A group of public hospitals is tendering for robots that disinfect empty rooms with ultraviolet light. Cleaners wipe the rooms first. The robot then drives in by itself, lights its lamps, moves between a few positions and goes on to the next room. It must go dark if anybody comes in. Its lamps must survive knocks in busy corridors, and its own covers must survive its light and daily wiping with disinfectant.

It passes doors 800 mm wide and works under 2.4 m ceilings. One technician services it, lamps included, without a hoist, and lifts no more than 25 kg. Hospital technicians may work on 24 V batteries only.

The maker builds mobile machines from sheet metal, turned parts and formed plastic, and expects to sell 400 a year. Tooling for the whole product may cost 90,000 euros. The press brake can't fold a U deeper than about 150 mm.

| Need | Target or limit |
|---|---|
| UV-C (254 nm) at 1 m from the axis, all round | at least 15 W/m² |
| Electrical load at work | 1,800 W nominal |
| Work per charge, lamps lit nine tenths of the time | 2 h |
| Recharge from a 230 V, 10 A socket | 5 h at most |
| Length x width x height | 1,050 x 750 x 1,900 mm at most |
| Mass | 160 kg at most |
| Turn on the spot | inside a 1.25 m circle |
| Top speed | 1.5 m/s |
| Ramps; thresholds bevelled 1:2 | 1:12; 13 mm |
| Sideways push at 1.5 m height without tipping | 120 N |
| Emergency stops | at both ends, at least 600 mm above the floor |
| Covers, at 2 h a day, 280 days a year | 5 years without cracks |
| Tender price | 40,000 euros |

**Design reasoning**

**Light first**

The irradiance sets the lamps, and the lamps set nearly everything else. A 180 W amalgam lamp gives about 60 W of UV-C. In a ring round a mast, roughly half the lamps are in view from any side. With eight, the line-source formula gives 4 x 60 / (2π² x 0.94 x 1) x 1.65 = 21 W/m² at one metre. Four lamps would give half of that and fail. Lamps 200 mm longer would bring the height to 1,910 mm, over the limit. So I take eight lamps of 1,000 mm on a 240 mm circle, each with a folded trough of bright aluminium behind it. A lifting column would add cost and moving cables, and the height limit doesn't need one.

Stock ballasts run on 230 V, so the 24 V battery feeds a 2,000 VA inverter. With losses, the lamps draw about 66 A x 25.6 V = 1,690 W. Controls, fans and sensors add about 115 W. A 120 Ah iron phosphate pack holds 3.07 kWh, which is 1.8 h of light. The drives get a 40 Ah pack of their own, so an empty lamp battery can't strand the robot in a ward.

**Standing and rolling**

The lamp battery weighs 29 kg. It stands in the middle of the base, over the drive axle and under the tower, where it loads the four castors evenly. The drive wheels are at mid-length with a castor near each corner. Putting the driven pair 305 mm back and saving two castors is cheaper, but the nose would then swing at 465 + 305 = 770 mm, a 1.54 m circle. With the central axle, even the unrounded corner of the outline stays within 1.11 m.

Six wheels on a rigid frame don't all touch an uneven floor. At the foot of a 1:12 ramp, the castors lift the frame by 270/12 x 340/610 = 12.5 mm over the drive wheels. Each drive unit therefore hangs on a swing arm, pivoted 150 mm ahead of the axle and 50 mm above the floor, with 18 mm of droop and 15 mm of rise. The coil spring gives 2.81 N/mm x 69 mm = 194 N at 250 mm from the pivot, or 323 N at the tyre. The unit's weight brings that to about 376 N. At the ramp's foot, 280 N remain.

More preload would grip better, but the threshold forbids it. On a 1:2 bevel the tyre touches 28 mm ahead of the axle. At the bevel's top edge the wheel has risen 6.4 mm, and the load there grows to (376 + 50) x 150/122 = 524 N, which asks 14.7 N m, and rolling drag adds 13 N x 0.056 m = 0.7. A motor with 1.1 N m of peak torque would give 14.9 N m at the wheel and stall there from a standstill. So I take one with 0.6 N m rated and 1.4 peak, only 56 mm long, as the two drive units end 16 mm apart. Through 15:1 at 90 %, that is 8 and about 19 N m at the wheel; the gearbox is rated at 25. The ramp needs about 140 N including rolling drag, against 256 N rated from the pair. At 1.5 m/s, the 125 mm wheel turns at 230 rpm and the motor at 3,440 of its 3,500.

The gearbox carries no wheel load. The wheel's shaft runs in two 6004 bearings, and the hub is dished over the outer one, so the tread's middle overhangs it by only 8.5 mm. On the threshold, that bearing sees about 700 N. A sideways shove can load the tyre with 0.8 x 376 = 300 N, which acts 62.5 mm below the shaft and brings the bearing to about 1,200 N, against a static rating of 5 kN. The same 300 N bends an 8 mm pivot lug at the chassis plate by 300 x 105 / 469 = 67 MPa. Forces across the pin add up to 45 MPa, and S235 still takes the sum.

For tipping, the castors go as far out as they can swivel inside the skirt: 208 mm each side. With every castor swung inward, the base still resists 1,373 x 173/1,500 = 158 N at 1.5 m, or about 150 N once it leans by the 3 degrees that the sprung wheels allow. The far castors already lift at (1,373 - 2 x 376) x 173/1,500 = 72 N, and from there it leans on its springs.

**Frame and covers**

The chassis is laser-cut and folded steel, welded: a 6 mm plate, 3 mm walls and 8 mm lugs. A casting would use up tooling money and save little at 400 a year. From the deck up, the plates and panels are aluminium. In steel, the tower plate and frame panels would add about 12 kg, high up, out of the 20 kg I have left. The mast is a 100 x 3 tube with welded ends. The 120 N push stresses it by only 6 MPa, and its bore carries the head's three cables. The lamp battery's straps are U-shapes some 230 mm deep, beyond the brake, so they are bent from flat bar.

Injection tools for covers this large would break the tooling budget. Hood, cowl, skirts and head cap are vacuum formed with 4 degrees of draft and trimmed. Small moulded bosses, bonded inside hood, cowl and cap, take their screws, and the skirts are screwed from below, so no fixing shows.

The lamps shine on these covers. I estimate 14 mW/cm² at the worst spot, behind the tower: 14 mW x 2,800 h = 140 kJ/cm² in five years. Ordinary paint on ABS is made for sunlight and won't last. Hood, cowl and cap are ASA, which has no butadiene to embrittle, under 30 microns of primer and 60 of PVDF paint filled with rutile. The skirts are out of the direct light and stay ABS.

**Travelling covered, working alone**

A rigid tube over the lamps would have to rise past the head: 1,710 + 990 = 2,700 mm, through the ceiling. The protection is therefore a padded sleeve with a full-length zip, which can be unwrapped. Eight guard rails keep it off the glass. Two limit switches feel its liner and hold the lamps off while it is fitted. Between rooms nobody wraps it, and a knock can reach the glass between the rails. Each lamp needs a removable wire guard, to be knock-tested; it will cost some light, and the 21 - 15 = 6 W/m² in hand must also cover the rails' shade and the lamps' ageing. How it comes off, so that a lamp can still leave between two rails, has to be worked out.

Four radar detectors in the head watch for people. Like the sleeve switches and a 75 °C thermostat, they report to a safety controller, which drops two contactors in series. A radio receiver adds a door unit and a remote stop. Two laser scanners at opposite corners look out through a slot, 191 mm above the floor. Spring-applied brakes give 96 N at each tyre: 14 % of slope held, and 0.82 m to stop from 1.5 m/s on the level. Down a 1:12 ramp that grows to about 2 m, so the robot slows to 0.9 m/s before it gets there. The brakes then slow it by (2 x 96 - 114) / 140 = 0.56 m/s² and stop it in 0.73 m. Its map marks every ramp, and a slope sensor on the deck lowers the safety controller's speed limit there. On a ramp that the map misses, the sensor makes the safety controller drop the brakes, but the robot still runs on for about 2 m. The scanners' fields at 1.5 m/s must be lengthened to cover that, with the run before the brakes bite.

Motor and encoder leads have slack at the swing arms. Power passes the deck in grommets, and the lamp leads rise to sockets at the tower's foot.

**Putting it together and getting back in**

The welded chassis gets its drive units, built aside, then castors, trays, deck and frame. The mast follows, and the lamp cage is built on the bench and lowered over it. Cowl, lamp battery, hood, skirts, lamps, head and sleeve come last.

For service, the hood draws off rearward and bares fuses, filters and the lamp battery's plugs. The lead of its stop button needs a plug too, which isn't in the model yet; while it is out, the robot stays stopped. The lamp battery slides out onto a trolley once the inverter's tray and the frame's rear door are off, so nobody lifts it. Drive battery and controls hang in trays that come down and out between the castors. With the head off, a lamp lifts 520 mm over the guard ring and leaves between two rails, with its top at 2,132 mm.

**Check against the brief**

- UV-C: about 21 W/m² by sum, without the lamp guards; to be measured with them on.
- Load: about 1,800 W. Met.
- Work per charge: not shown. 3.07 / 1.69 = 1.82 h lit against 1.8 h, on estimated losses and with a new battery, leaves no margin for ageing. A larger lamp battery must be worked out, with its mass and recharge.
- Recharge: 120 Ah / 33 A = 3.6 h, and 40 / 12 = 3.3 h for the drives alongside, on 6 A of the socket's 10. Met.
- Size: 930 x 660 x 1,710 mm. Met, and an 800 mm door leaves 70 mm a side.
- Mass: 140 kg. Met.
- Turning circle: 1.11 m. Met.
- Speed: 1.5 m/s. Met.
- Ramp: met uphill, at the foot too. Met downhill at 0.9 m/s, with a stop in 0.73 m, on ramps that the map marks; on any other it takes about 2 m, which stays open.
- Threshold: torque met by sum. It asks 14.7 + 0.7 = 15.4 N m at a crawl, and the motors give 18.9; to be tested. The bevel also asks a friction of about 0.53 at the tyre, which isn't shown: it must be measured on damp sills, and the tread changed if it slips.
- Push: about 150 N. Met, though it starts to lean at about 70 N.
- Dark when somebody comes in: the detectors and the door unit open the lamp contactors. Their reach is to be tested.
- Emergency stops: met. A button set straight into the nose would be about 500 mm up, 100 mm too low. So one stands on the crown, about 140 mm behind the nose, and one on the hood's tail, each on a 50 mm aluminium post. Their heads are at 539 + 75 x 0.97 = 612 mm and 540 + 75 = 615 mm. They end below the lamps' glass and shade only what lies lower; that shadow is to be measured. The heads are plastic and stand in the light, so they are to be tested with the covers' samples.
- Knocks in corridors: missed between rooms, with the sleeve off.
- Covers: to be tested on coated samples close to a lamp, since the paint's wear rate is unknown. Daily wiping isn't shown either: these samples and the ABS skirts must be tried under load with the hospitals' disinfectants.
- Service by one person under 2.4 m: met for lamps, filters, fuses, controls and batteries, both of 24 V. The lamp cage would need about 2.6 m to lift off over the mast, so the two must leave together once the cowl is off: 8 + 4 = 12 kg, raised 0.13 m off the pillars, with the top at 1.61 + 0.13 = 1.74 m. Whether a key reaches the mast's screws under the cage is to be tested. The drive units come out downward, by 160 mm, so the robot must be jacked up for them. It needs stands, not yet in the model, that are 155 + 160 = 315 mm high and go under the chassis plate before anyone reaches in.
- Price and tooling: not costed, and to be summed against 40,000 and 90,000 euros before release. Formed covers, laser-cut frames, bought drive parts and a fixed tower serve both.

The model that follows doesn't have the lamp guards yet, and I won't release it without them.

design.py (build123d, millimetres) builds the pieces and their assembly, and ends with product, the parts list, where each made piece names the folder of its shop programs. Its other words: bodies: what moves as one, the first standing still; joins: how the copies of a body hold; joints: a tree, each at 0 in the pose drawn; holds_by: the pair that keeps a setting, or hand, or load; loose: taken away before the rest moves; stops: copies that meet at the end of a range; couples: gears, screws, belts and cables; rolls: how it runs on the floor; springs: their two ends; cables: drawn only; order: each copy with the way it comes from, and how far; show: about six seconds of the product at work; along: threaded on before the wire is fixed; yearly: how many are made in a year; spec: the ratings, loads, sizes and flows of such a product; drives: what moves each axis; unit: two parts of one bought reducer or screw. Part 1 of 5:

FILE: design.py
"""Autonomous UV-C disinfection robot: a six-wheel base that carries eight germicidal lamps in a padded transport sleeve.

+y is forward, +x the robot's right; the origin lies on the floor between the drive wheels.
"""
import functools
import math

from build123d import *


LENGTH, WIDTH, HEIGHT = 930, 660, 1710
SIDES = (1, -1)  # right, left; or front, rear
CLEAR = {3: 3.4, 4: 4.5, 5: 5.5, 6: 6.6, 8: 9}  # ISO 273 medium
WIDE = {3: 3.6, 4: 5, 5: 6.5, 6: 7.5}  # clearance across bends and welds
PITCH = {3: 0.5, 4: 0.7, 5: 0.8, 6: 1, 8: 1.25, 22: 1.5}
CLINCH_HOLE = {3: 4.2, 4: 5.4, 6: 8.7}
SHEET = 3  # folded chassis and frame pieces; the inside radius equals the thickness

# Formed covers
WALL, HOOD_WALL, DRAFT = 3, 3.5, 4
PRIMER_UM, BARRIER_UM = 30, 60  # microns of primer and of UV-C barrier on hood, cowl and head cap
FORM_SKIRT = 20  # formed below the rim, and trimmed off
RIM_Z = 205  # upper edge of the scanner slot
HOOD_TOP, HOOD_TAIL, HOOD_FRONT = 540, -450, 130
HOOD_HALF, HOOD_TAIL_HALF, HOOD_CORNER_R, HOOD_EDGE_R = 297, 277, 38, 14
HOOD_WINDOW_W, HOOD_WINDOW_Y, HOOD_WINDOW_R = 480, -192, 70  # under the cowl
BLISTER_TOP, BLISTER_HALF, BLISTER_R, BLISTER_EDGE_R = 320, 294, 22, 9
REAR_BLISTER = ((-230, -446), (BLISTER_HALF, -LENGTH / 2), (300, 110), (200, 110))
FRONT_BLISTER = ((-BLISTER_HALF, 461), (-300, 60), (40, 459))  # over the front scanner
SEAM_KNEE, SEAM_KNEE_R, SEAM_FALL, SEAM_GAP = -205, 200, 12, 5
SEAM_FOOT, SEAM_LEAN, SEAM_R = 12, 23, 30
COWL_HALF, COWL_WIDEST, COWL_TAIL, COWL_NOSE = 306, 70, -327, 463
COWL_REAR_CORNER, COWL_REAR_R = (272, -245), 190
COWL_FRONT_CORNER, COWL_FRONT_R = (280, 370), 200
SHOULDER_Z, SHOULDER_FALL, SHOULDER_INSET, SHOULDER_R = 556, 9.5, 24, 14
BEVEL_SLOPE, BEVEL_R = 25, 30
CROWN_R, CROWN_Y, CROWN_TOP = 2500, -320, 618
TOWER_HOLE = 372
SEAL_GRIP, SEAL_LEG, SEAL_BULB, SEAL_SQUEEZE = 4, 1.5, 6, 2  # edge seal in that hole; its bulb hangs inside and is squeezed from 8 to 6
SHIELD_T, SHIELD_R, SHIELD_Y, SHIELD_TILT = 0.8, 192, 178, 12
STOP_POST_D, STOP_POST_BORE, STOP_POST_H, STOP_POST_PCD, STOP_TAP, STOP_WAY = 60, 43, 50, 51.5, 9, 26  # lifts a stop's head above 600
STOP_TILT, REAR_STOP_Y = 14.5, -375
PANEL_HOLE = 22.3  # IEC 60947-5-1 panel hole
PANEL_Z, PANEL_ANGLES, PANEL_SAG = 420, (7, 15), 0.25  # key switch and inlet, left of the nose
SKIRT_LOW, SKIRT_TOP, SKIRT_CORNER_R, SKIRT_EDGE_R = 52, 173, 30, 12
SKIRT_CORNER, SKIRT_END_MID, SKIRT_OPEN_CORNER = (300, -LENGTH / 2), (0, -457), (303, 425)
SKIRT_SIDE_END, SKIRT_TAIL_END = 315, -150
LEDGE_X, LEDGE_Y, LEDGE_NOTCH = 208, -373, 88
ARCH_Y, ARCH_TOP, ARCH_R = 192, 146, 22
CAP_D, CAP_Z, CAP_R = 308, 1618, 38
BOSS_W, BOSS_H, BOSS_T, BOSS_REACH, BOSS_D, BOSS_POST = 28, 30, 3, 17, 11, 14  # bonded inside the covers
INSERT_D, INSERT_L, INSERT_HOLE = 5, 8, 5.08  # heat-set M4; the drafted hole has the catalogue's 5.0 halfway down the insert
COVER_WASHER_T = 5  # brings the screw's head below the cover's rim
LIGHT_W, LIGHT_H = 24, 9
SIDE_LIGHT_L, SIDE_LIGHT_X, END_LIGHT_L, END_LIGHT_Y = 580, 278, 290, 409
SIDE_FIXING_X, SIDE_FIXING_PITCH, END_FIXING_Y, END_FIXING_PITCH = 254, 300, 387, 200  # of the skirt
RIVET_NUT_HOLE, RIVET_NUT_HEAD = 7, 1  # M5

# Sleeve
SLEEVE_D, SLEEVE_L = 360, 990
CLOTH_T, PAD_T, LINER_T, FLAP_T = 1, 10, 1.5, 2
CLOSURE_ANGLE, ZIP_SPAN = 220, 4
FLAP_FROM, FLAP_SPAN = 190, 55
GRIP_ANGLE, GRIP_Z, GRIP_L, GRIP_W, GRIP_RISE = 222, 1080, 250, 20, 7

# Running gear
WHEEL_D, WHEEL_W, TRACK = 125, 40, 445
AXLE_Z = WHEEL_D / 2
CASTOR_X, CASTOR_Y, CASTOR_H, CASTOR_TRAIL, CASTOR_W = 208, 305, 155, 35, 37  # as far apart as they can swivel inside the skirt
CASTOR_PLATE, CASTOR_HOLES, WELD_NUT_HOLE = (100, 85, 3), (80, 60), 10.7
CASTOR_RACE, CASTOR_CROWN, CASTOR_HUB, CASTOR_AXLE = 64, 14, 44, 10

# Drive unit, as distances from the robot's middle along the axle
RATIO = 15
MOTOR_BACK, MOTOR_FACE, MOTOR_D, MOTOR_FLANGE, MOTOR_FLANGE_T, MOTOR_HOLES, MOTOR_PILOT = 52, 108, 70, 72, 6, 60, 30
MOTOR_SHAFT, ROTOR_D = 8, 36
BRAKE_D, BRAKE_L, BRAKE_PCD = 56, 29, 48
ENCODER_D, ENCODER_L, ENCODER_FLANGE = 38, 15, 3
GEARBOX_D, GEARBOX_PILOT, GEARBOX_PCD, GEARBOX_BORE = 62, 40, 52, 14
ARM_X, ARM_T = 168, 8
BEARING_BORE, BEARING_D, BEARING_W = 20, 42, 12  # 6004
BEARING_XS = (182, 208)
HOUSING_X, HOUSING_END = ARM_X + ARM_T, BEARING_XS[1] + BEARING_W
HOUSING_D, HOUSING_NECK, HOUSING_SPIGOT, END_PLAY = 68, 35, 4, 0.3
SHAFT_START, SHAFT_STEP, SHAFT_END, SHAFT_COLLAR, SHAFT_TAP = 146, 172, 255.5, 25, 24
SLIP = 0.02  # off the shaft of a keyed or piloted fit
BEARING_SEAT = BEARING_BORE + 0.012  # 20 m5
HUB_X, HUB_END, HUB_D, HUB_BOSS, HUB_DISH = 230, 256, 113, 50, 96
RIM_GROOVE, RIM_GROOVE_DEPTH, RIM_GROOVE_PITCH = 4, 1, 26
SPACER = (SHAFT_COLLAR + 1, BEARING_BORE + 0.2, HUB_X - HOUSING_END)
INPUT_KEY, WHEEL_KEY = (5, 20, 3, 159), (6, 20, 3.5, 242.5)  # DIN 6885 A: width, length, depth in the shaft, middle
WASHER_D, WASHER_T = 30, 3

# Suspension
PIVOT_Y, PIVOT_Z, PIN_D = 150, 50, 12  # long and low, so that drive and brake torque hardly jack the chassis
DROOP, BUMP = 7, 6  # degrees: the wheel can drop 18 at the foot of a ramp, and rise 15 on a sill
TUBE_X, TUBE_L, TUBE_D, BUSH_D, BUSH_L, BUSH_FLANGE = 156, 48, 24, 14, 12, 1
LUG_W, LUG_TAB, LUG_PLAY = 44, 20, 0.5
LUG_XS = (TUBE_X - BUSH_FLANGE - LUG_PLAY - ARM_T, TUBE_X + TUBE_L + BUSH_FLANGE + LUG_PLAY)
KEEPER_X, KEEPER_RISE, KEEPER_PITCH, PIN_GROOVE = LUG_XS[1] + ARM_T, 15, 22, 8
PIN_L = KEEPER_X + 8 - LUG_XS[0]
SPRING_X, SPRING_Y, SPRING_D, SPRING_WIRE, SPRING_COILS, SPRING_FREE = 189, -100, 46, 3.6, 8, 155  # 194 N as fitted, 376 N on the tyre
SEAT_Z, SEAT_W, SEAT_T = 63, 50, 6
GUIDE_FLANGE, GUIDE_FLANGE_D, GUIDE_H, GUIDE_D, GUIDE_LEAD = 3, 48, 10, 37, 2
SPRING_FITTED = CASTOR_H - SEAT_Z - 2 * GUIDE_FLANGE
BUFFER_D, BUFFER_H, BUMP_Y, DROOP_Y = 20, 15, -35, 197

# Welded chassis, with two trays and a hatch that are let down and drawn out along the floor
CHASSIS_T, CHASSIS_W, CHASSIS_L = 6, 472, 2 * CASTOR_Y + CASTOR_PLATE[1]
CHASSIS_TOP = CASTOR_H + CHASSIS_T
TRAY_W, TRAY_END, TRAY_Z = 286, 198, 52
BATTERY_TRAY_L, CONTROL_TRAY_L = 152, 140
BATTERY_Y, CONTROL_Y = BATTERY_TRAY_L / 2 - TRAY_END, TRAY_END - CONTROL_TRAY_L / 2
TRAY_FLOOR = TRAY_Z + SHEET
TAB_W, TAB_L, TAB_HOLE = 26, 22, 14
PLUG_NOTCH = (140, 105)  # passes the battery's plugs, the bends of their leads, and a hand from below
HATCH, HATCH_Y, HATCH_OPENING, HATCH_HOLES = (216, 90, 5), 295, (178, 86), (198, 66)
WAIST_X, WAIST_Y, WAIST_CORNER, WAIST_H, WAIST_FLANGE = 200, 365, 40, 47, 28
WAIST_HOLES, FLANGE_HOLE = (-270, -192, 192, 270), 17
LIGHT_CABLE_Z = 178
DECK_Z, DECK_T, DECK_GAP, BLISTER_GAP = CHASSIS_TOP + WAIST_H, 6, 7, 10
DECK_TOP = DECK_Z + DECK_T
SADDLE_W, SADDLE_H, SADDLE_FOOT = 46, 43.5, 20
BIG_GROMMET, SMALL_GROMMET, LEAD_GROMMET, REAR_GROMMET, TOWER_GROMMET = (40, 32, 46), (12, 8, 14), (32, 25, 38), (25, 19, 28), (20, 15, 23)  # hole, bore, flange
INVERTER_TRAY, INVERTER_TRAY_HOLES = (388, 116, 6), (366, 88)

# Bought electrics as length, width and height
EAR, EAR_T, PLUG = 12, 2, (14, 10, 8)
POWER_PLUG, MOTOR_PLUG, POLE_COVER = (37, 16, 33), (24, 12, 14), (26, 18, 24)  # two poles of 75 A; three of 25 A with the Hall sensors; over an M8 terminal
DRIVE_BATTERY, LAMP_BATTERY = (279, 136, 140), (270, 270, 225)
LAMP_OUTLET_Z, BATTERY_GRIP, BATTERY_GRIP_Z = 410, (100, 25, 18), 360
STRAP_W, STRAP_T, STRAP_FOOT = 40, 3, 25
BATTERY_PAD, PAD_GAP, STRAP_PLAY = (30, 110, 8), 5.5, 0.5
SIDE_PAD, SIDE_PAD_GAP, SLIDE_PLAY = (30, 110, 12), 9, 1.5
COMPUTER, MOTOR_CONTROLLER = (110, 124, 60), (110, 124, 40)
SAFETY_CONTROLLER, ROUTER, DRIVE_CONTACTOR, SENSOR_HUB = (124, 56, 70), (64, 56, 28), (104, 46, 44), (64, 44, 18)
INVERTER, CHARGER, CONTROL_FUSE = (320, 112, 130), (230, 106, 76), (36, 40, 34)
BALLAST, LOUDSPEAKER, RESISTOR, RELAY, RECEIVER, SLOPE_SENSOR = (196, 56, 38), (64, 56, 30), (50, 16, 16), (56, 28, 28), (64, 44, 28), (40, 28, 24)
DETECTOR, DETECTOR_TILT, AERIAL_LOW, AERIAL_H = (32, 22, 56), 35, 3, 22
SLEEVE_SWITCH, SWITCH_HOLES, SWITCH_HEAD, ROLLER_D, ROLLER_W, ROLLER_DROP = (50, 30, 16), 20, 25, 12, 6, 33
LEVER_T, LEVER_FREE, LEVER_SPARE = 2, 30, 10  # the sleeve swings the lever in from free, with travel to spare; the contacts open halfway
THERMOSTAT_D, THERMOSTAT_H, THERMOSTAT_HOLES, THERMOSTAT_TABS = 16, 11, 24, 30
CONTACTOR_D, CONTACTOR_EARS, CONTACTOR_STUDS, STUD_BASE = 56, 70, 30, 36
COIL_SOCKET_X, COIL_SOCKET_Z = -14, 24
FUSE_STUDS, FUSE_EARS, BUSBAR_PITCH, BUSBAR_W, BUSBAR_T = 60, 48, 44, 20, 3
FAN_S, FAN_T, FAN_HOLES, FAN_BORE, FAN_HUB, FAN_X, FAN_Y = 120, 25, 105, 115.6, 42, 61, -247
FILTER_T, FILTER_FLOOR, FILTER_WALL = 10, 3, 2
BOARD, BOARD_R, BOARD_HOLES, STANDOFF_H = (170, 80, 1.6), 3, (80, 70), 10
PEG_D, PEG_PITCH, PEG_OFFSET = 3, 12.3, 3.2  # of the battery's Mega-Fit header
SCANNER_X, SCANNER_Y, SCAN_Z = 230, 394, 191
SCANNER_W, SCANNER_BACK, SCANNER_H, SCANNER_HEAD = 102, 54, 152, 36
SCANNER_HOLES, SCANNER_HOLES_Z, BRACKET_W, BRACKET_FOOT = (64, 44), 58, 88, 30
CAMERA, CAMERA_Y, CAMERA_Z, CAMERA_HOLES, LENS_PITCH, LENS_HOLE = (90, 25, 25), 416, 340, 45, 30, 20

# Upper frame
FRAME_Y = LAMP_BATTERY[1] / 2 + SIDE_PAD_GAP + SHEET
FRAME_X, FRAME_H, FRAME_FLANGE = 203.5, 262, 26
FRAME_WALL_W, FRAME_SIDE_W = 396, 232
WALL_FOOT_HOLES, WALL_TOP_HOLES, SIDE_HOLES = (-128, 0, 128), (-170, 0, 170), (-85, 85)
TOP_HOLE = 20
DOOR_W, DOOR_LAP, DOOR_FOOT_HOLES, DOOR_WINDOW, DOOR_TAP = 420, 13, (-201, 0, 201), (126, 56), 14
BALLAST_XS, BALLAST_Z, SWITCHGEAR_Z, LEAD_Z, MAST_LEAD_Z = (-160, -95, 95, 160), 342, 320, 440, 444
FUSE_Y, CONTACTOR_YS, RELAY_Y, RESISTOR_Y, PRECHARGE_Z = -82, (7, 81), -22, 59, 250
TOWER_PLATE_T = 10
TOWER_Z = DECK_TOP + FRAME_H + TOWER_PLATE_T

# Lamp tower
MAST_D, MAST_WALL, MAST_TOP = 100, 3, 1584
TUBE_PLAY = 0.4  # on the raw tube; the welding jig centres it
MAST_SPIGOT = MAST_D - 2 * MAST_WALL - TUBE_PLAY
MAST_FOOT_D, MAST_FOOT_T, MAST_PCD = 180, 10, 150
MAST_PLUG_T, MAST_PLUG_RIM, MAST_PLUG_PCD, MAST_WAY = 16, 6, 70, 30
WELD_GROOVE, MAST_PASS = 2, MAST_D + 5  # the top seam lies in a groove, and the cage's plates pass over what stands proud
MAST_SEAL = (MAST_PASS, MAST_D - 1, MAST_PASS + 5)
PILLAR_H, PILLAR_PITCH = 130, 216
FOOT_RING_T, FOOT_RING_H, FOOT_RING_BORE, FOOT_RING_R = 1, 66, 280, 4
SLEEVE_Z = TOWER_Z + PILLAR_H + FOOT_RING_T
SLEEVE_LIFT = HEIGHT - SLEEVE_Z + 20
SOCKET_PLATE_D, HEAD_PLATE_D, LAMP_PLATE_T = 326, 282, 6
SOCKET_Z, HEAD_Z = SLEEVE_Z + LAMP_PLATE_T, MAST_TOP + LAMP_PLATE_T
LAMPS, LAMP_CIRCLE, LAMP_D, LAMP_L, LAMP_SUNK = 8, 240, 19, 1000, 12
LAMP_PINS, LAMP_PIN_D = (6.35, 7.92), 2.4  # G10q base
SOCKET_D, SOCKET_L, SOCKET_EARS, LAMP_SLOT = 26, 30, 38, LAMP_D + 2
SOCKET_FLANGE_D, SOCKET_FLANGE_T, GASKET_T, GASKET_FITTED = 36, 3, 1, 0.8
V_RING_BORE, V_RING_D, V_RING_H, V_RING_FITTED = LAMP_D - 1, 29, 6, 5.3
REFLECTOR_R, REFLECTOR_BACK, REFLECTOR_WING, REFLECTOR_FOLD, REFLECTOR_T, REFLECTOR_TAB = 92, 36, 28, 40, 1, 20
REFLECTOR_SCREW_R, REFLECTOR_FLOAT, REFLECTOR_GROMMET = 80, 5, (8, 4, 10)
GUARD_D, GUARD_RIM, GUARD_HUB, GUARD_SPOKE = SOCKET_PLATE_D, 18, 126, 5
POST_D, POST_L, POST_TAP, POST_R = 12, 490, 15, 64
RAIL_D, RAIL_R, RAIL_END_R, RAIL_L = 10, 160.5, 132, MAST_TOP - SOCKET_Z
RAIL_END, RAIL_CRANK, RAIL_BEND_R, RAIL_TAP = 35, 30, 40, 15
SWITCH_R, SWITCH_ANGLE, THERMOSTAT_R, THERMOSTAT_ANGLE = 100, 75, 100, 157.5

# Head: a plate above the lamps' ends shuts the cap and carries the detectors
CARRIER_D, HEAD_POST_H, HEAD_POST_R, HEAD_POST_ANGLE = 299, 30, 130, 57.5
CARRIER_Z = HEAD_Z + HEAD_POST_H
CARRIER_TOP = CARRIER_Z + SHEET
DETECTOR_R, CAP_BOSS_ANGLE, HUB_OPENING = 118, 67.5, 32
NOTCH_R, NOTCH_W, WINDOW_LAP, WINDOW_ARC, WINDOW_T = 130, 56, 6, 13, 1.5

UP = (Align.CENTER, Align.CENTER, Align.MIN)
DOWN = (Align.CENTER, Align.CENTER, Align.MAX)
FLIP = Rot(180, 0, 0)


def tan(degrees):
    return math.tan(math.radians(degrees))


def grid(x_pitch, y_pitch, x_count=2, y_count=2):
    return [Pos((i - (x_count - 1) / 2) * x_pitch, (j - (y_count - 1) / 2) * y_pitch) for i in range(x_count) for j in range(y_count)]


def ring_of(radius, count, start=0):
    return [Rot(0, 0, start + 360 * k / count) * Pos(radius, 0) for k in range(count)]


def each(places, pattern, z=0):
    """A pattern at each of the places, raised by z."""
    return [place * spot * Pos(0, 0, z) for place in places for spot in pattern]


def raised(places, z):
    return [place * Pos(0, 0, z) for place in places]


def plan_of(places):
    return [(place.position.X, place.position.Y) for place in places]


def on_axle(distance, y=0, z=AXLE_Z):
    """A place on each side, with its z pointing outward and its y upward."""
    return [Plane((side * distance, y, z), (0, side, 0), (side, 0, 0)).location for side in SIDES]


def plate_on_axle(distance, thickness, y, z):
    """A flat plate on each side, with its x pointing forward and its y upward."""
    return [Plane((side * (distance + thickness / 2) - thickness / 2, y, z), (0, 1, 0), (1, 0, 0)).location for side in SIDES]


def ear_holes(size):
    return grid(size[0] + EAR, size[1] - 24, 2, 2 if size[1] > 80 else 1)


def strap_holes(size):
    return grid(0, size[1] + 2 * STRAP_FOOT - 16, 1, 2)


# Places on the chassis
HALF_TURNS = [Rot(0, 0, 0), Rot(0, 0, 180)]
CASTORS = [Pos(side * CASTOR_X, end * CASTOR_Y, CASTOR_H) for end in SIDES for side in SIDES]
CASTOR_NUTS = each(CASTORS, grid(*CASTOR_HOLES), CHASSIS_T)
LUGS = [place for x in LUG_XS for place in plate_on_axle(x, ARM_T, PIVOT_Y, PIVOT_Z)]
KEEPER_HOLES = each([Pos(0, KEEPER_RISE)], grid(KEEPER_PITCH, 0, 2, 1))
SEATS = [Pos(side * SPRING_X, SPRING_Y, SEAT_Z) for side in SIDES]
TOP_GUIDES = [Pos(side * SPRING_X, SPRING_Y, CASTOR_H) * FLIP for side in SIDES]
BUFFERS = [Pos(side * (ARM_X + ARM_T / 2), y, CASTOR_H) for y in (BUMP_Y, DROOP_Y) for side in SIDES]
HOUSING_HOLES, BRAKE_HOLES = ring_of(GEARBOX_PCD / 2, 4, 45), ring_of(BRAKE_PCD / 2, 3, 30)
SIDE_LIGHTS = each(HALF_TURNS, [Pos(SIDE_LIGHT_X, 0, SKIRT_TOP) * Rot(0, 0, 90)])
END_LIGHTS = each(HALF_TURNS, [Pos(0, -END_LIGHT_Y, SKIRT_TOP)])
SKIRT_FIXINGS = each(HALF_TURNS, each([Pos(SIDE_FIXING_X, 0)], grid(0, SIDE_FIXING_PITCH, 1, 2)) + each([Pos(0, -END_FIXING_Y)], grid(END_FIXING_PITCH, 0, 2, 1)), SKIRT_TOP)
CONTROL_TRAY_AT, BATTERY_TRAY_AT = Pos(0, CONTROL_Y, TRAY_Z), Pos(0, BATTERY_Y, TRAY_Z) * Rot(0, 0, 180)
TAB_X = (TRAY_W - TAB_W) / 2 - 2 * SHEET
BATTERY_TABS = [tab for side in SIDES for tab in (  # on the walls' outer faces, with x outward
    Pos(side * TRAY_W / 2, (TAB_W - BATTERY_TRAY_L) / 2 + 2 * SHEET) * Rot(0, 0, 90 - 90 * side), Pos(side * TAB_X, BATTERY_TRAY_L / 2) * Rot(0, 0, 90))]
CONTROL_TABS = each(HALF_TURNS, [Pos(side * TAB_X, CONTROL_TRAY_L / 2) * Rot(0, 0, 90) for side in SIDES])  # none at the sides, so that it passes the pivot lugs
TAB_HOLE_AT = [Pos(TAB_HOLE, 0, CASTOR_H - TRAY_Z)]
BOARD_HATCH_AT = Pos(0, HATCH_Y, CASTOR_H - HATCH[2])
BELLY_SCREWS = (each(each(each([CONTROL_TRAY_AT], CONTROL_TABS) + each([BATTERY_TRAY_AT], BATTERY_TABS), TAB_HOLE_AT), [FLIP], SHEET)
                + each(each([BOARD_HATCH_AT], grid(*HATCH_HOLES)), [FLIP]))
DRIVE_BATTERY_AT, DRIVE_BATTERY_PROUD = Pos(0, BATTERY_Y, TRAY_FLOOR), TRAY_FLOOR + DRIVE_BATTERY[2] - CHASSIS_TOP
DRIVE_STRAPS = [Pos(side * 95, BATTERY_Y, CHASSIS_TOP) for side in SIDES]
DRIVE_STRAP_SCREWS = each(DRIVE_STRAPS, strap_holes(DRIVE_BATTERY), STRAP_T)
COMPUTER_AT, MOTOR_CONTROLLER_AT = Pos(-70, CONTROL_Y, TRAY_FLOOR), Pos(70, CONTROL_Y, TRAY_FLOOR)
TRAY_SCREWS = each([COMPUTER_AT, MOTOR_CONTROLLER_AT], ear_holes(COMPUTER), EAR_T)
DOCK, DOCK_AT = (100, 44, 99), BOARD_HATCH_AT * FLIP
DOCK_SCREWS = each([DOCK_AT], ear_holes(DOCK), EAR_T)
BOARD_PATTERN = grid(*BOARD_HOLES, 3, 2)
POWER_BOARD_AT = Pos(0, HATCH_Y, CASTOR_H + STANDOFF_H)
CHASSIS_SADDLES = raised(grid(338, 170), CHASSIS_TOP)
CHASSIS_GROMMETS = [Pos(130, 0, CHASSIS_TOP), Pos(-130, 0, CHASSIS_TOP), Pos(0, 224, CHASSIS_TOP)]
LIGHT_GROMMETS = each(HALF_TURNS, [Pos(WAIST_X, 0, LIGHT_CABLE_Z) * Rot(0, 90, 0), Pos(0, WAIST_Y, LIGHT_CABLE_Z) * Rot(-90, 0, 0)])

# Places on the deck and the upper frame
DECK_SCREWS = each(HALF_TURNS, [Pos(WAIST_X - FLANGE_HOLE, y) for y in WAIST_HOLES], DECK_TOP)
DECK_GROMMETS = [Pos(side * 100, y, DECK_TOP) for side in SIDES for y in (222, 272)]
REAR_GROMMETS = [Pos(x, y, DECK_TOP) for x, y in ((155, -264), (155, -216), (-155, -235))]  # beside the lamp battery's way out
SCANNERS = each(HALF_TURNS, [Pos(SCANNER_X, -SCANNER_Y, DECK_TOP) * Rot(0, 0, -45)])
SCANNER_BACK_FACE = Plane((-SCANNER_BACK, 0, SCANNER_HOLES_Z), (0, -1, 0), (-1, 0, 0)).location
BRACKET_HOLES = each([Pos(-SCANNER_BACK - BRACKET_FOOT + 10, 0)], grid(0, SCANNER_HOLES[0], 1, 2))
BRACKET_SCREWS = each(SCANNERS, BRACKET_HOLES, SHEET)
CAMERA_AT = Plane((0, CAMERA_Y, CAMERA_Z), (-1, 0, 0), (0, 1, 0)).location
CAMERA_FOOT_SCREWS = each([Pos(0, CAMERA_Y + 16, DECK_TOP)], grid(CAMERA_HOLES, 0, 2, 1), SHEET)
LAMP_STRAPS = [Pos(0, end * 85, DECK_TOP) * Rot(0, 0, 90) for end in SIDES]
LAMP_STRAP_SCREWS = each(LAMP_STRAPS, strap_holes(LAMP_BATTERY), STRAP_T)
INVERTER_TRAY_TOP = DECK_TOP + INVERTER_TRAY[2]
INVERTER_AT, CHARGER_AT = Pos(-58, -365, INVERTER_TRAY_TOP), Pos(10, 353, DECK_TOP)
INVERTER_SCREWS, INVERTER_TRAY_SCREWS = each([INVERTER_AT], ear_holes(INVERTER), EAR_T), each([INVERTER_AT], grid(*INVERTER_TRAY_HOLES))
SAFETY_CONTROLLER_AT, ROUTER_AT, SLOPE_SENSOR_AT = Pos(0, 228, DECK_TOP), Pos(205, 232, DECK_TOP), Pos(-20, 278, DECK_TOP)
LOUDSPEAKER_AT, CONTROL_FUSE_AT, RECEIVER_AT, DRIVE_CONTACTOR_AT, DRIVE_RELAY_AT, DRIVE_RESISTOR_AT = (
    Pos(x, y, DECK_TOP) * Rot(0, 0, 90) for x, y in ((-232, 232), (-212, -235), (-152, 246), (242, -240), (203, -240), (250, -130)))
UNIT_SCREWS = [place for at, size in (
    (CHARGER_AT, CHARGER), (SAFETY_CONTROLLER_AT, SAFETY_CONTROLLER), (ROUTER_AT, ROUTER), (LOUDSPEAKER_AT, LOUDSPEAKER), (CONTROL_FUSE_AT, CONTROL_FUSE),
    (RECEIVER_AT, RECEIVER), (DRIVE_CONTACTOR_AT, DRIVE_CONTACTOR), (DRIVE_RELAY_AT, RELAY), (DRIVE_RESISTOR_AT, RESISTOR),
    (SLOPE_SENSOR_AT, SLOPE_SENSOR)) for place in each([at], ear_holes(size), EAR_T)]
CHASSIS_EARTHS = [Pos(-125, -300, CHASSIS_TOP) * Rot(0, 0, 110)]
DECK_EARTHS = [Pos(x, y, DECK_TOP) * Rot(0, 0, turn) for x, y, turn in (
    (-75, 425, 180), (220, 325, 180), (-212, -292, 0), (0, 182, 0), (-250, -245, -90))]  # inlet, charger, chassis, tower, inverter
TOWER_EARTHS = [Pos(40, 110, TOWER_Z) * Rot(0, 0, 90)]
EARTH_POINTS = CHASSIS_EARTHS + DECK_EARTHS + TOWER_EARTHS
FILTERS = [Pos(side * FAN_X, FAN_Y, INVERTER_TRAY_TOP + FAN_T) for side in SIDES]
FANS = each(FILTERS, [FLIP])
FAN_SCREWS = each(FILTERS, grid(FAN_HOLES, FAN_HOLES), FILTER_FLOOR)
FRAME_WALL_AT, DOOR_AT = each(HALF_TURNS, [Plane((0, FRAME_Y, DECK_TOP), (-1, 0, 0), (0, 1, 0)).location])  # z outward, y upward
RIGHT_SIDE_AT, LEFT_SIDE_AT = on_axle(FRAME_X, 0, DECK_TOP)
FRAME_SCREWS = raised([Pos(x, FRAME_Y + FLANGE_HOLE) for x in WALL_FOOT_HOLES] + each(HALF_TURNS, [Pos(FRAME_X + FLANGE_HOLE, y) for y in SIDE_HOLES])
                      + [Pos(x, -FRAME_Y - FLANGE_HOLE) for x in DOOR_FOOT_HOLES], DECK_TOP + SHEET)
TOWER_PLATE_SCREWS = raised([Pos(x, FRAME_Y - TOP_HOLE) for x in WALL_TOP_HOLES] + each(HALF_TURNS, [Pos(FRAME_X - TOP_HOLE, y) for y in SIDE_HOLES]), TOWER_Z)
DOOR_HOLES = [Pos(x, FRAME_H + TOWER_PLATE_T / 2) for x in WALL_TOP_HOLES]
MAST_LEAD_SPOT = Pos(0, MAST_LEAD_Z - DECK_TOP)
BALLAST_PATTERN = [Pos(x, BALLAST_Z - DECK_TOP) * Rot(0, 0, 90) for x in BALLAST_XS]
BALLASTS = each([FRAME_WALL_AT, DOOR_AT], BALLAST_PATTERN)
BALLAST_FIXINGS = each(BALLASTS, ear_holes(BALLAST))
FUSE_SPOT = Pos(FUSE_Y, SWITCHGEAR_Z - DECK_TOP)
CONTACTOR_SPOTS = [Pos(y, SWITCHGEAR_Z - DECK_TOP) for y in CONTACTOR_YS]
RELAY_SPOT, RESISTOR_SPOT = (Pos(y, PRECHARGE_Z - DECK_TOP) for y in (RELAY_Y, RESISTOR_Y))
SWITCHGEAR_HOLES = (each([FUSE_SPOT], grid(0, FUSE_EARS, 1, 2)) + each(CONTACTOR_SPOTS, grid(0, CONTACTOR_EARS, 1, 2))
                    + each([RELAY_SPOT], ear_holes(RELAY)) + each([RESISTOR_SPOT], ear_holes(RESISTOR)))
STUDS = each([RIGHT_SIDE_AT], each([FUSE_SPOT], grid(FUSE_STUDS, 0, 2, 1)) + each(CONTACTOR_SPOTS, grid(CONTACTOR_STUDS, 0, 2, 1)), STUD_BASE)
BUSBARS = each([RIGHT_SIDE_AT], each(CONTACTOR_SPOTS, [Pos(-(CONTACTOR_STUDS + BUSBAR_PITCH) / 2, 0)]), STUD_BASE)
CABLE_LUGS = each([STUDS[0], STUDS[5]], [Rot(0, 0, 90)])
PRECHARGE_STUDS = (3, 5)  # on either side of the second contactor only
PRECHARGE_LUGS = [STUDS[k] * Pos(0, 0, BUSBAR_T) * Rot(0, 0, -90) for k in PRECHARGE_STUDS]
BEHIND_SHEET = [Pos(0, 0, -SHEET) * FLIP]
SIDE_PADS = each([FRAME_WALL_AT, DOOR_AT], [Pos(side * 68, LAMP_BATTERY[2] / 2, -SHEET) for side in SIDES])
FRAME_SADDLES = each(each([RIGHT_SIDE_AT * Pos(0, LEAD_Z - DECK_TOP)], grid(208, 0, 2, 1)) + each([LEFT_SIDE_AT * Pos(0, 197)], grid(180, 0, 2, 1)), [Rot(0, 0, 90)])
LAMP_BOARD_SPOT = Pos(0, 127)
LAMP_BOARD_AT = LEFT_SIDE_AT * LAMP_BOARD_SPOT * Pos(0, 0, STANDOFF_H - SHEET)

# Places on the tower and the cowl
MAST_HOLES, MAST_PLUG_HOLES = ring_of(MAST_PCD / 2, 6), ring_of(MAST_PLUG_PCD / 2, 4, 45)
PILLARS = grid(PILLAR_PITCH, PILLAR_PITCH)
LAMP_RING = ring_of(LAMP_CIRCLE / 2, LAMPS)
SOCKET_HOLES = each(LAMP_RING, grid(0, SOCKET_EARS, 1, 2))
REFLECTOR_HOLES = ring_of(REFLECTOR_SCREW_R, LAMPS)
GUARD_POSTS, RAIL_ENDS = ring_of(POST_R, 4, 180 / LAMPS), ring_of(RAIL_END_R, LAMPS, 180 / LAMPS)
FOOT_RING_HOLES = each([FLIP], PILLARS)
SLEEVE_SWITCHES = raised(ring_of(SWITCH_R, 2, SWITCH_ANGLE), HEAD_Z)
SWITCH_PATTERN = each([Pos(15, 0)], grid(0, SWITCH_HOLES, 1, 2))
SWITCH_SCREWS = each(SLEEVE_SWITCHES, SWITCH_PATTERN, SLEEVE_SWITCH[2])
THERMOSTAT_AT = Rot(0, 0, THERMOSTAT_ANGLE) * Pos(THERMOSTAT_R, 0, HEAD_Z)
THERMOSTAT_SCREWS = each([THERMOSTAT_AT], grid(THERMOSTAT_HOLES, 0, 2, 1), 1)
HEAD_POSTS = each(raised(ring_of(HEAD_POST_R, 4, HEAD_POST_ANGLE), CARRIER_Z), [FLIP])
SENSOR_HUB_AT = Pos(0, 0, CARRIER_TOP)
DETECTOR_TURNS = ring_of(0, 4, 180 / LAMPS)
DETECTORS = each(DETECTOR_TURNS, [Pos(DETECTOR_R, 0) * Rot(0, 0, -90)], CARRIER_TOP)  # with y outward
HUB_SCREWS, DETECTOR_SCREWS = each([SENSOR_HUB_AT], ear_holes(SENSOR_HUB), EAR_T), each(DETECTORS, ear_holes(DETECTOR), EAR_T)
CAP_INSIDE = CAP_D / 2 - WALL - (CARRIER_TOP - CAP_Z) * tan(DRAFT)
CAP_BOSSES = raised(ring_of(CAP_INSIDE, 4, CAP_BOSS_ANGLE), CARRIER_TOP)
BOSS_POST_AT = [Pos(-BOSS_REACH, 0) * FLIP]
SHOULDER = Plane.XY.offset(SHOULDER_Z - RIM_Z).rotated((-SHOULDER_FALL, 0, 0))
STOP_POSTS = [Pos(0, CROWN_Y, CROWN_TOP - CROWN_R) * Rot(-STOP_TILT, 0, 0) * Pos(0, 0, CROWN_R + SHIELD_T), Pos(0, REAR_STOP_Y, HOOD_TOP)]  # on the crown's shield and on the hood
STOPS = raised(STOP_POSTS, STOP_POST_H)
STOP_POST_HOLES = ring_of(STOP_POST_PCD / 2, 4, 45)
STOP_POST_SCREWS = each([STOP_POSTS[0] * Pos(0, 0, -SHIELD_T - WALL - 0.1), STOP_POSTS[1] * Pos(0, 0, -HOOD_WALL)], each(STOP_POST_HOLES, [FLIP]))
NOSE_R = (COWL_FRONT_CORNER[0] ** 2 + (COWL_NOSE - COWL_FRONT_CORNER[1]) ** 2) / (2 * (COWL_NOSE - COWL_FRONT_CORNER[1]))
PANEL_SPOTS = [Pos(0, COWL_NOSE - NOSE_R) * Rot(0, 0, angle) * Pos(0, NOSE_R - (PANEL_Z - RIM_Z) * tan(DRAFT), PANEL_Z - RIM_Z) * Rot(DRAFT - 90, 0, 0) for angle in PANEL_ANGLES]
KEY_SWITCH_AT, INLET_AT = each([Pos(0, 0, RIM_Z)], PANEL_SPOTS)
LENS_SPOTS = each([Pos(0, 0, -RIM_Z) * CAMERA_AT], grid(LENS_PITCH, 0, 3, 1))
SHIELD_AT = Pos(0, CROWN_Y, CROWN_TOP - CROWN_R) * Rot(-SHIELD_TILT, 0, 0) * Pos(0, 0, CROWN_R)

# Keyed sockets on the lids of units, and on the boards
COMPUTER_PLUGS = {"loudspeaker": (-44, 50), "camera": (-23, 50), "safety": (-2, 50), "supply": (19, 50), "router": (40, 50), "bus": (35, -50), "detectors": (-44, -50)}
MOTOR_CONTROLLER_PLUGS = {"bus": (-46, -50), "left encoder": (-28, -50), "left motor": (-5, -50), "right encoder": (18, -50), "right motor": (41, -50),
                          "logic supply": (-44, 50), "torque off": (-26, 50), "speed": (-8, 50), "drive supply": (25, 50)}
SAFETY_PLUGS = {"lamp board": (-50, -19), "slope": (-30, -19), "sleeve": (-10, -19), "head": (10, -19), "lamp precharge": (30, -19), "torque off": (50, -19),
                "computer": (-50, 0), "receiver": (-30, 0), "rear scanner": (-10, 0), "drive precharge": (10, 0), "first contactor": (30, 0), "speed": (50, 0),
                "supply": (-50, 19), "front scanner": (-30, 19), "stop": (-10, 19), "drive contactor": (10, 19), "second contactor": (30, 19), "charger": (50, 19)}
CONTACTOR_PLUGS = {"from battery": (-24, 10), "to drives": (24, 10), "coil": (-40, -14), "battery tap": (0, -14), "drive tap": (40, -14)}
RELAY_PLUGS, RECEIVER_PLUGS, SLOPE_PLUGS = {"coil": (-19, 0), "in": (0, 0), "out": (19, 0)}, {"safety": (0, 0)}, {"safety": (0, 0)}
ROUTER_PLUGS = {"network": (-21, -12), "supply": (-21, 16), "rear scanner": (0, -12), "front scanner": (0, 16)}
INVERTER_PLUGS = {"plus": (140, 44), "minus": (105, 44), "enable": (-90, 44), "rear row": (-120, 44), "front row": (-145, 44)}
CHARGER_PLUGS = {"mains": (-90, -41), "plugged in": (5, -41), "dock": (45, -41), "drive battery": (100, -41), "lamp battery": (92, 41)}
FUSE_PLUGS, LOUDSPEAKER_PLUGS = {"in": (9, 0), "out": (-9, 0)}, {"computer": (0, -16)}
HUB_PLUGS = {0: (16, 6), 1: (-6, 14), 2: (-16, -6), 3: (6, -14)}
BIG_PLUGS = {**dict.fromkeys(("drive supply", "dock", "lamp battery", "from battery", "to drives"), POWER_PLUG),
             "left motor": MOTOR_PLUG, "right motor": MOTOR_PLUG, "plus": POLE_COVER, "minus": POLE_COVER}
POWER_PLUGS = {"computer": (-61, -31), "left brake": (-39, -31), "battery": (-17, -30), "rear light": (17, -31), "drive logic": (29, -31), "right brake": (39, -31), "router": (61, -31),
               "left light": (-61, 31), "safety": (-39, 31), "key": (-23, -8), "front light": (-17, 31), "battery data": (39, 31), "right light": (61, 31)}
LAMP_PLUGS = {"front row": (-61, -31), "right fan": (17, -31), "left fan": (39, -31), "rear row": (61, -31), "safety": (-58, 31), "inverter": (58, 31)}


# ---------------------------------------------------------------- Features that many pieces share

def folded_section(points, t):
    """The section of a strip that is folded along the given middle line."""
    line = [Vector(p) for p in points]
    normals = [Vector(a.Y - b.Y, b.X - a.X).normalized() for a, b in zip(line, line[1:])]
    pairs = list(zip(normals[:1] + normals, normals + normals[-1:]))
    mitres = [(a + b) * (t / 2 / (1 + a.dot(b))) for a, b in pairs]
    with BuildSketch() as section:
        Polygon(*[p - m for p, m in zip(line, mitres)], *[p + m for p, m in zip(line, mitres)][::-1], align=None)
        for point, mitre, (a, b) in list(zip(line, mitres, pairs))[1:-1]:
            inward = math.copysign(1, a.cross(b).Z)
            fillet(section.vertices().sort_by_distance(point + mitre * inward)[0], t)
            fillet(section.vertices().sort_by_distance(point - mitre * inward)[0], 2 * t)
    return section.sketch


def flange(root, out, toward, width, leg, t=SHEET, angle=90):
    """A bend and its straight leg. It leaves the flat at root, on the face inside the bend."""
    plane = Plane(root, out, Vector(out).cross(Vector(toward)))
    with BuildPart() as part:
        with BuildSketch(Plane(root, toward, out)):
            Rectangle(t, width, align=(Align.MAX, Align.CENTER))
        revolve(axis=Axis(plane.from_local_coords((0, t)), plane.z_dir), revolution_arc=angle)
        with Locations(plane.location * Pos(0, t) * Rot(0, 0, angle) * Pos(0, -t)):
            Box(leg, t, width, align=(Align.MIN, Align.MAX, Align.CENTER))
    return part.part


def turned(*profile):
    """A solid of revolution about z from (radius, z) corners; a third number chamfers that corner."""
    with BuildPart() as part:
        with BuildSketch(Plane.XZ) as half:
            Polygon(*[corner[:2] for corner in profile], align=None)
            for radius, z, *size in profile:
                if size:
                    chamfer(half.vertices().sort_by_distance((radius, z, 0))[0], size[0])
        revolve(axis=Axis.Z)
    return part.part


def sleeve(outside, bore, length, start=0):
    return turned((bore / 2, start), (outside / 2, start), (outside / 2, start + length), (bore / 2, start + length))


def holes(*patterns):
    """Circles from pairs of places and a diameter, seen along z."""
    with BuildSketch() as circles:
        for places, diameter in patterns:
            with Locations(*plan_of(places)):
                Circle(diameter / 2)
    return circles.sketch


# ---------------------------------------------------------------- Covers

def inset(plan, distance):
    with BuildSketch() as smaller:
        add(plan)
        offset(amount=-distance)
    return smaller.sketch


def drafted(plan, top, wall):
    """A plan drawn up to the top with the forming draft."""
    with BuildPart() as body:
        for z in (-FORM_SKIRT, top):
            with BuildSketch(Plane.XY.offset(z)):
                add(inset(plan, wall + z * tan(DRAFT)))
        loft(ruled=True)
    return body.part


@functools.cache
def hood_plan():
    with BuildSketch() as plan:
        with BuildLine():
            for side in SIDES:
                ThreePointArc((side * HOOD_TAIL_HALF, HOOD_TAIL), (side * HOOD_HALF, 0), (side * HOOD_TAIL_HALF, -HOOD_TAIL))
                Line((-HOOD_TAIL_HALF, side * HOOD_TAIL), (HOOD_TAIL_HALF, side * HOOD_TAIL))
        make_face()
        fillet(plan.vertices(), HOOD_CORNER_R)
    return plan.sketch


@functools.cache
def cowl_plan():
    (rear_x, rear_y), (front_x, front_y) = COWL_REAR_CORNER, COWL_FRONT_CORNER
    with BuildSketch() as plan:
        with BuildLine():
            for side in SIDES:
                ThreePointArc((side * rear_x, rear_y), (side * COWL_HALF, COWL_WIDEST), (side * front_x, front_y))
            ThreePointArc((-rear_x, rear_y), (0, COWL_TAIL), (rear_x, rear_y))
            ThreePointArc((-front_x, front_y), (0, COWL_NOSE), (front_x, front_y))
        make_face()
        fillet(plan.vertices().group_by(Axis.Y)[-1], COWL_FRONT_R)
        fillet(plan.vertices().group_by(Axis.Y)[0], COWL_REAR_R)
    return plan.sketch


@functools.cache
def blister_plan(corners):
    with BuildSketch() as plan:
        Polygon(*corners, align=None)
        fillet(plan.vertices(), BLISTER_R)
    return plan.sketch


def blister(corners, wall):
    """The step over a scanner; it runs out into the leaning walls."""
    with BuildPart() as body:
        add(drafted(blister_plan(corners), BLISTER_TOP - RIM_Z - wall, wall))
        fillet(body.edges().group_by(Axis.Z)[-1], BLISTER_EDGE_R - wall)
    return body.part


def wall_tops(body):
    walls = [face for face in body.faces() if abs(face.normal_at().Z) < 0.1]
    return [edge for face in walls for edge in face.edges() if edge.bounding_box().min.Z > 0]


def hood_body(wall=0):
    """The hood's outer body, or with a wall the room inside it."""
    top, knee, far = HOOD_TOP - RIM_Z - wall, SEAM_KNEE - wall * tan(SEAM_FALL / 2), LENGTH / 2
    with BuildPart() as body:
        add(drafted(hood_plan(), top + 10, wall))
        with BuildSketch(Plane.YZ) as side:
            Polygon((-far, -far), (far, -far), (far, top - (far - knee) * tan(SEAM_FALL)), (knee, top), (-far, top), align=None)
            fillet(side.vertices().sort_by_distance((knee, top, 0))[0], SEAM_KNEE_R - wall)
        extrude(amount=WIDTH, both=True, mode=Mode.INTERSECT)
        fillet(wall_tops(body), HOOD_EDGE_R - wall)
        add(blister(REAR_BLISTER, wall))
    return body.part


def hood_window():
    with BuildSketch() as window:
        with Locations((0, HOOD_WINDOW_Y)):
            RectangleRounded(HOOD_WINDOW_W, HOOD_WINDOW_W, HOOD_WINDOW_R, align=(Align.CENTER, Align.MIN))
    return window.sketch


def stop_drill():
    """The holes in a cover for a stop's lead and its post's screws; the post's foot is z = 0."""
    with BuildPart() as drill:
        extrude(holes(([Pos()], STOP_WAY), (STOP_POST_HOLES, CLEAR[4])), amount=4 * WALL, both=True)
    return drill.part


def make_stop_post():
    """A turned cup that carries an emergency stop, with its contacts inside."""
    bore, hole = STOP_POST_BORE / 2, PANEL_HOLE / 2
    with BuildPart() as post:
        add(turned((bore, 0), (STOP_POST_D / 2, 0), (STOP_POST_D / 2, STOP_POST_H, 2), (hole, STOP_POST_H), (hole, STOP_POST_H - WALL), (bore, STOP_POST_H - WALL)))
        with Locations(*STOP_POST_HOLES):
            Cylinder(4 / 2, STOP_TAP, align=UP, mode=Mode.SUBTRACT)
    return post.part


def make_hood():
    with BuildPart() as hood:
        add(hood_body())
        add(hood_body(HOOD_WALL), mode=Mode.SUBTRACT)
        split(bisect_by=Plane.XY)
        split(bisect_by=Plane.XZ.offset(-HOOD_FRONT))
        with BuildSketch(Plane.XY.offset(BLISTER_TOP - RIM_Z + 10)):
            add(hood_window())
        extrude(amount=HOOD_TOP, mode=Mode.SUBTRACT)
        add(Pos(0, 0, -RIM_Z) * STOP_POSTS[1] * stop_drill(), mode=Mode.SUBTRACT)
    return hood.part


def cowl_body(wall=0):
    """An oval drum, bevelled above a falling shoulder, under a crown that curves down to the nose."""
    with BuildPart() as bevel:
        for distance in (-15, 130):
            rise = (distance - SHOULDER_INSET) * tan(BEVEL_SLOPE) - wall / math.cos(math.radians(BEVEL_SLOPE))
            with BuildSketch(SHOULDER.offset(rise)):
                add(inset(cowl_plan(), distance))
        loft(ruled=True)
        extrude(bevel.faces().sort_by(Axis(SHOULDER.origin, SHOULDER.z_dir))[0], amount=SHOULDER_Z, dir=(0, 0, -1))
    with BuildPart() as body:
        add(drafted(cowl_plan(), CROWN_TOP - RIM_Z + 10, wall))
        add(bevel.part, mode=Mode.INTERSECT)
        with BuildSketch(Plane.YZ):
            with Locations((CROWN_Y, CROWN_TOP - RIM_Z - CROWN_R)):
                Circle(CROWN_R - wall)
        extrude(amount=WIDTH, both=True, mode=Mode.INTERSECT)
        fillet(wall_tops(body), SHOULDER_R - wall)
        fillet(body.faces().filter_by(GeomType.CYLINDER).sort_by(SortBy.AREA)[-1].edges(), BEVEL_R - wall)
        add(blister(FRONT_BLISTER, wall))
    return body.part

def seam_window():
    """What is trimmed from the cowl where the hood shows, seen from the right."""
    top = HOOD_TOP - RIM_Z + SEAM_GAP
    corner_z = (top - (SEAM_FOOT - SEAM_KNEE) * tan(SEAM_FALL)) / (1 + tan(SEAM_LEAN) * tan(SEAM_FALL))
    with BuildSketch() as window:
        Polygon((HOOD_TAIL, -FORM_SKIRT), (SEAM_FOOT - FORM_SKIRT * tan(SEAM_LEAN), -FORM_SKIRT),
                (SEAM_FOOT + corner_z * tan(SEAM_LEAN), corner_z), (SEAM_KNEE, top), (HOOD_TAIL, top), align=None)
        fillet(window.vertices().sort_by(Axis.X)[-1], SEAM_R)
    return window.sketch


def make_cowl():
    with BuildPart() as cowl:
        add(cowl_body())
        add(cowl_body(WALL), mode=Mode.SUBTRACT)
        split(bisect_by=Plane.XY)
        with BuildSketch(Plane.YZ):
            add(seam_window())
        extrude(amount=WIDTH, both=True, mode=Mode.SUBTRACT)
        Cylinder(TOWER_HOLE / 2, CROWN_TOP, align=UP, mode=Mode.SUBTRACT)
        add(Pos(0, 0, -RIM_Z) * STOP_POSTS[0] * stop_drill(), mode=Mode.SUBTRACT)
        with Locations(*PANEL_SPOTS):
            Cylinder(PANEL_HOLE / 2, 4 * WALL, mode=Mode.SUBTRACT)
        with Locations(*LENS_SPOTS):  # for the depth camera
            Cylinder(LENS_HOLE / 2, COWL_NOSE - CAMERA_Y, align=UP, mode=Mode.SUBTRACT)
    return cowl.part


def skirt_body(wall=0):
    with BuildSketch() as plan:
        with BuildLine():
            for side in SIDES:
                corner, middle, other = (Vector(point) * side for point in (SKIRT_CORNER, SKIRT_END_MID, SKIRT_OPEN_CORNER))
                ThreePointArc(corner, (side * WIDTH / 2, 0), other)
                ThreePointArc(corner, middle, -other)
        make_face()
        fillet(plan.vertices(), SKIRT_CORNER_R)
    with BuildPart() as body:
        add(drafted(plan.sketch, SKIRT_TOP - SKIRT_LOW - wall, wall))
        fillet(body.edges().group_by(Axis.Z)[-1], SKIRT_EDGE_R - wall)
    return body.part


def ledge_window():
    """The inner edge of the skirt's ledge, with a notch that slides round the scanner's head."""
    with BuildSketch() as window:
        Polygon((SKIRT_TAIL_END - 40, LEDGE_Y), (LEDGE_X, LEDGE_Y), (LEDGE_X, SKIRT_SIDE_END + 40), (SKIRT_TAIL_END - 40, SKIRT_SIDE_END + 40), align=None)
        with Locations(Pos(SCANNER_X, -SCANNER_Y) * Rot(0, 0, 135) * Pos(LEDGE_NOTCH, 0)):
            SlotCenterToCenter(2 * LEDGE_NOTCH, LEDGE_NOTCH)
    return window.sketch


def wheel_arch():
    with BuildSketch() as arch:
        with Locations((ARCH_Y, ARCH_TOP - SKIRT_LOW)):
            RectangleRounded(SKIRT_SIDE_END - ARCH_Y + 2 * ARCH_R, ARCH_TOP - SKIRT_LOW + 2 * ARCH_R, ARCH_R, align=(Align.MIN, Align.MAX))
    return arch.sketch


def make_skirt():
    """One of two like halves; each wraps a scanner's corner and leaves the next corner open."""
    with BuildPart() as skirt:
        add(skirt_body())
        add(skirt_body(WALL), mode=Mode.SUBTRACT)
        with Locations((SKIRT_TAIL_END, SKIRT_SIDE_END)):
            Box(WIDTH, LENGTH, SKIRT_TOP, align=(Align.MIN, Align.MAX, Align.MIN), mode=Mode.INTERSECT)
        with BuildSketch():
            add(ledge_window())
            add(holes((SKIRT_FIXINGS[:4], RIVET_NUT_HOLE)))
        extrude(amount=SKIRT_TOP, mode=Mode.SUBTRACT)
        with BuildSketch(Plane.YZ):
            add(wheel_arch())
        extrude(amount=WIDTH, mode=Mode.SUBTRACT)
    return skirt.part


def cap_body(wall=0):
    with BuildSketch() as plan:
        Circle(CAP_D / 2)
    with BuildPart() as body:
        add(drafted(plan.sketch, HEIGHT - CAP_Z - wall, wall))
        fillet(body.edges().group_by(Axis.Z)[-1], CAP_R - wall)
    return body.part


def make_head_cap():
    with BuildPart() as cap:
        add(cap_body())
        add(cap_body(WALL), mode=Mode.SUBTRACT)
        split(bisect_by=Plane.XY)
    return cap.part


def shield_outline():
    middle = SHIELD_AT.position.Y
    with BuildSketch() as outline:
        with Locations((0, SHIELD_Y - middle)):
            Circle(SHIELD_R)
        with Locations((0, -middle)):
            Circle(TOWER_HOLE / 2 + SEAL_GRIP + 1, mode=Mode.SUBTRACT)
        fillet(outline.vertices().group_by(Axis.Y)[0], 8)
    return outline.sketch


def make_crown_shield():
    """Mirror sheet on the crown ahead of the tower; the cowl's UV-C barrier covers all the rest."""
    with BuildPart() as shield:
        with BuildSketch(Plane.YZ):
            with Locations((0, -CROWN_R)):
                Circle(CROWN_R + SHIELD_T)
                Circle(CROWN_R, mode=Mode.SUBTRACT)
        extrude(amount=WIDTH / 2, both=True)
        extrude(shield_outline(), amount=20, both=True, mode=Mode.INTERSECT)
        add(SHIELD_AT.inverse() * STOP_POSTS[0] * stop_drill(), mode=Mode.SUBTRACT)
    return shield.part


def crown_band(inner_r, outer_r, above=0, below=0):
    """A ring round the tower, cut from the crown's wall and made so much thicker on each face."""
    with BuildPart() as band:
        with BuildSketch(Plane.YZ):
            with Locations((CROWN_Y, -CROWN_R)):
                Circle(CROWN_R + above)
                Circle(CROWN_R - WALL - below, mode=Mode.SUBTRACT)
        extrude(amount=WIDTH / 2, both=True)
        add(sleeve(2 * outer_r, 2 * inner_r, 2 * FOOT_RING_H, -FOOT_RING_H), mode=Mode.INTERSECT)
    return band.part


def make_tower_seal():
    """It grips the edge of the cowl's hole and presses on the foot ring, so that liquid runs off over the crown; z = 0 is the crown's top."""
    with BuildPart() as seal:
        add(crown_band(SLEEVE_D / 2 - SEAL_SQUEEZE, TOWER_HOLE / 2 + SEAL_GRIP, SEAL_LEG, SEAL_BULB))  # the hollow bulb is drawn solid
        add(crown_band(TOWER_HOLE / 2, TOWER_HOLE / 2 + 2 * SEAL_GRIP), mode=Mode.SUBTRACT)
    return seal.part
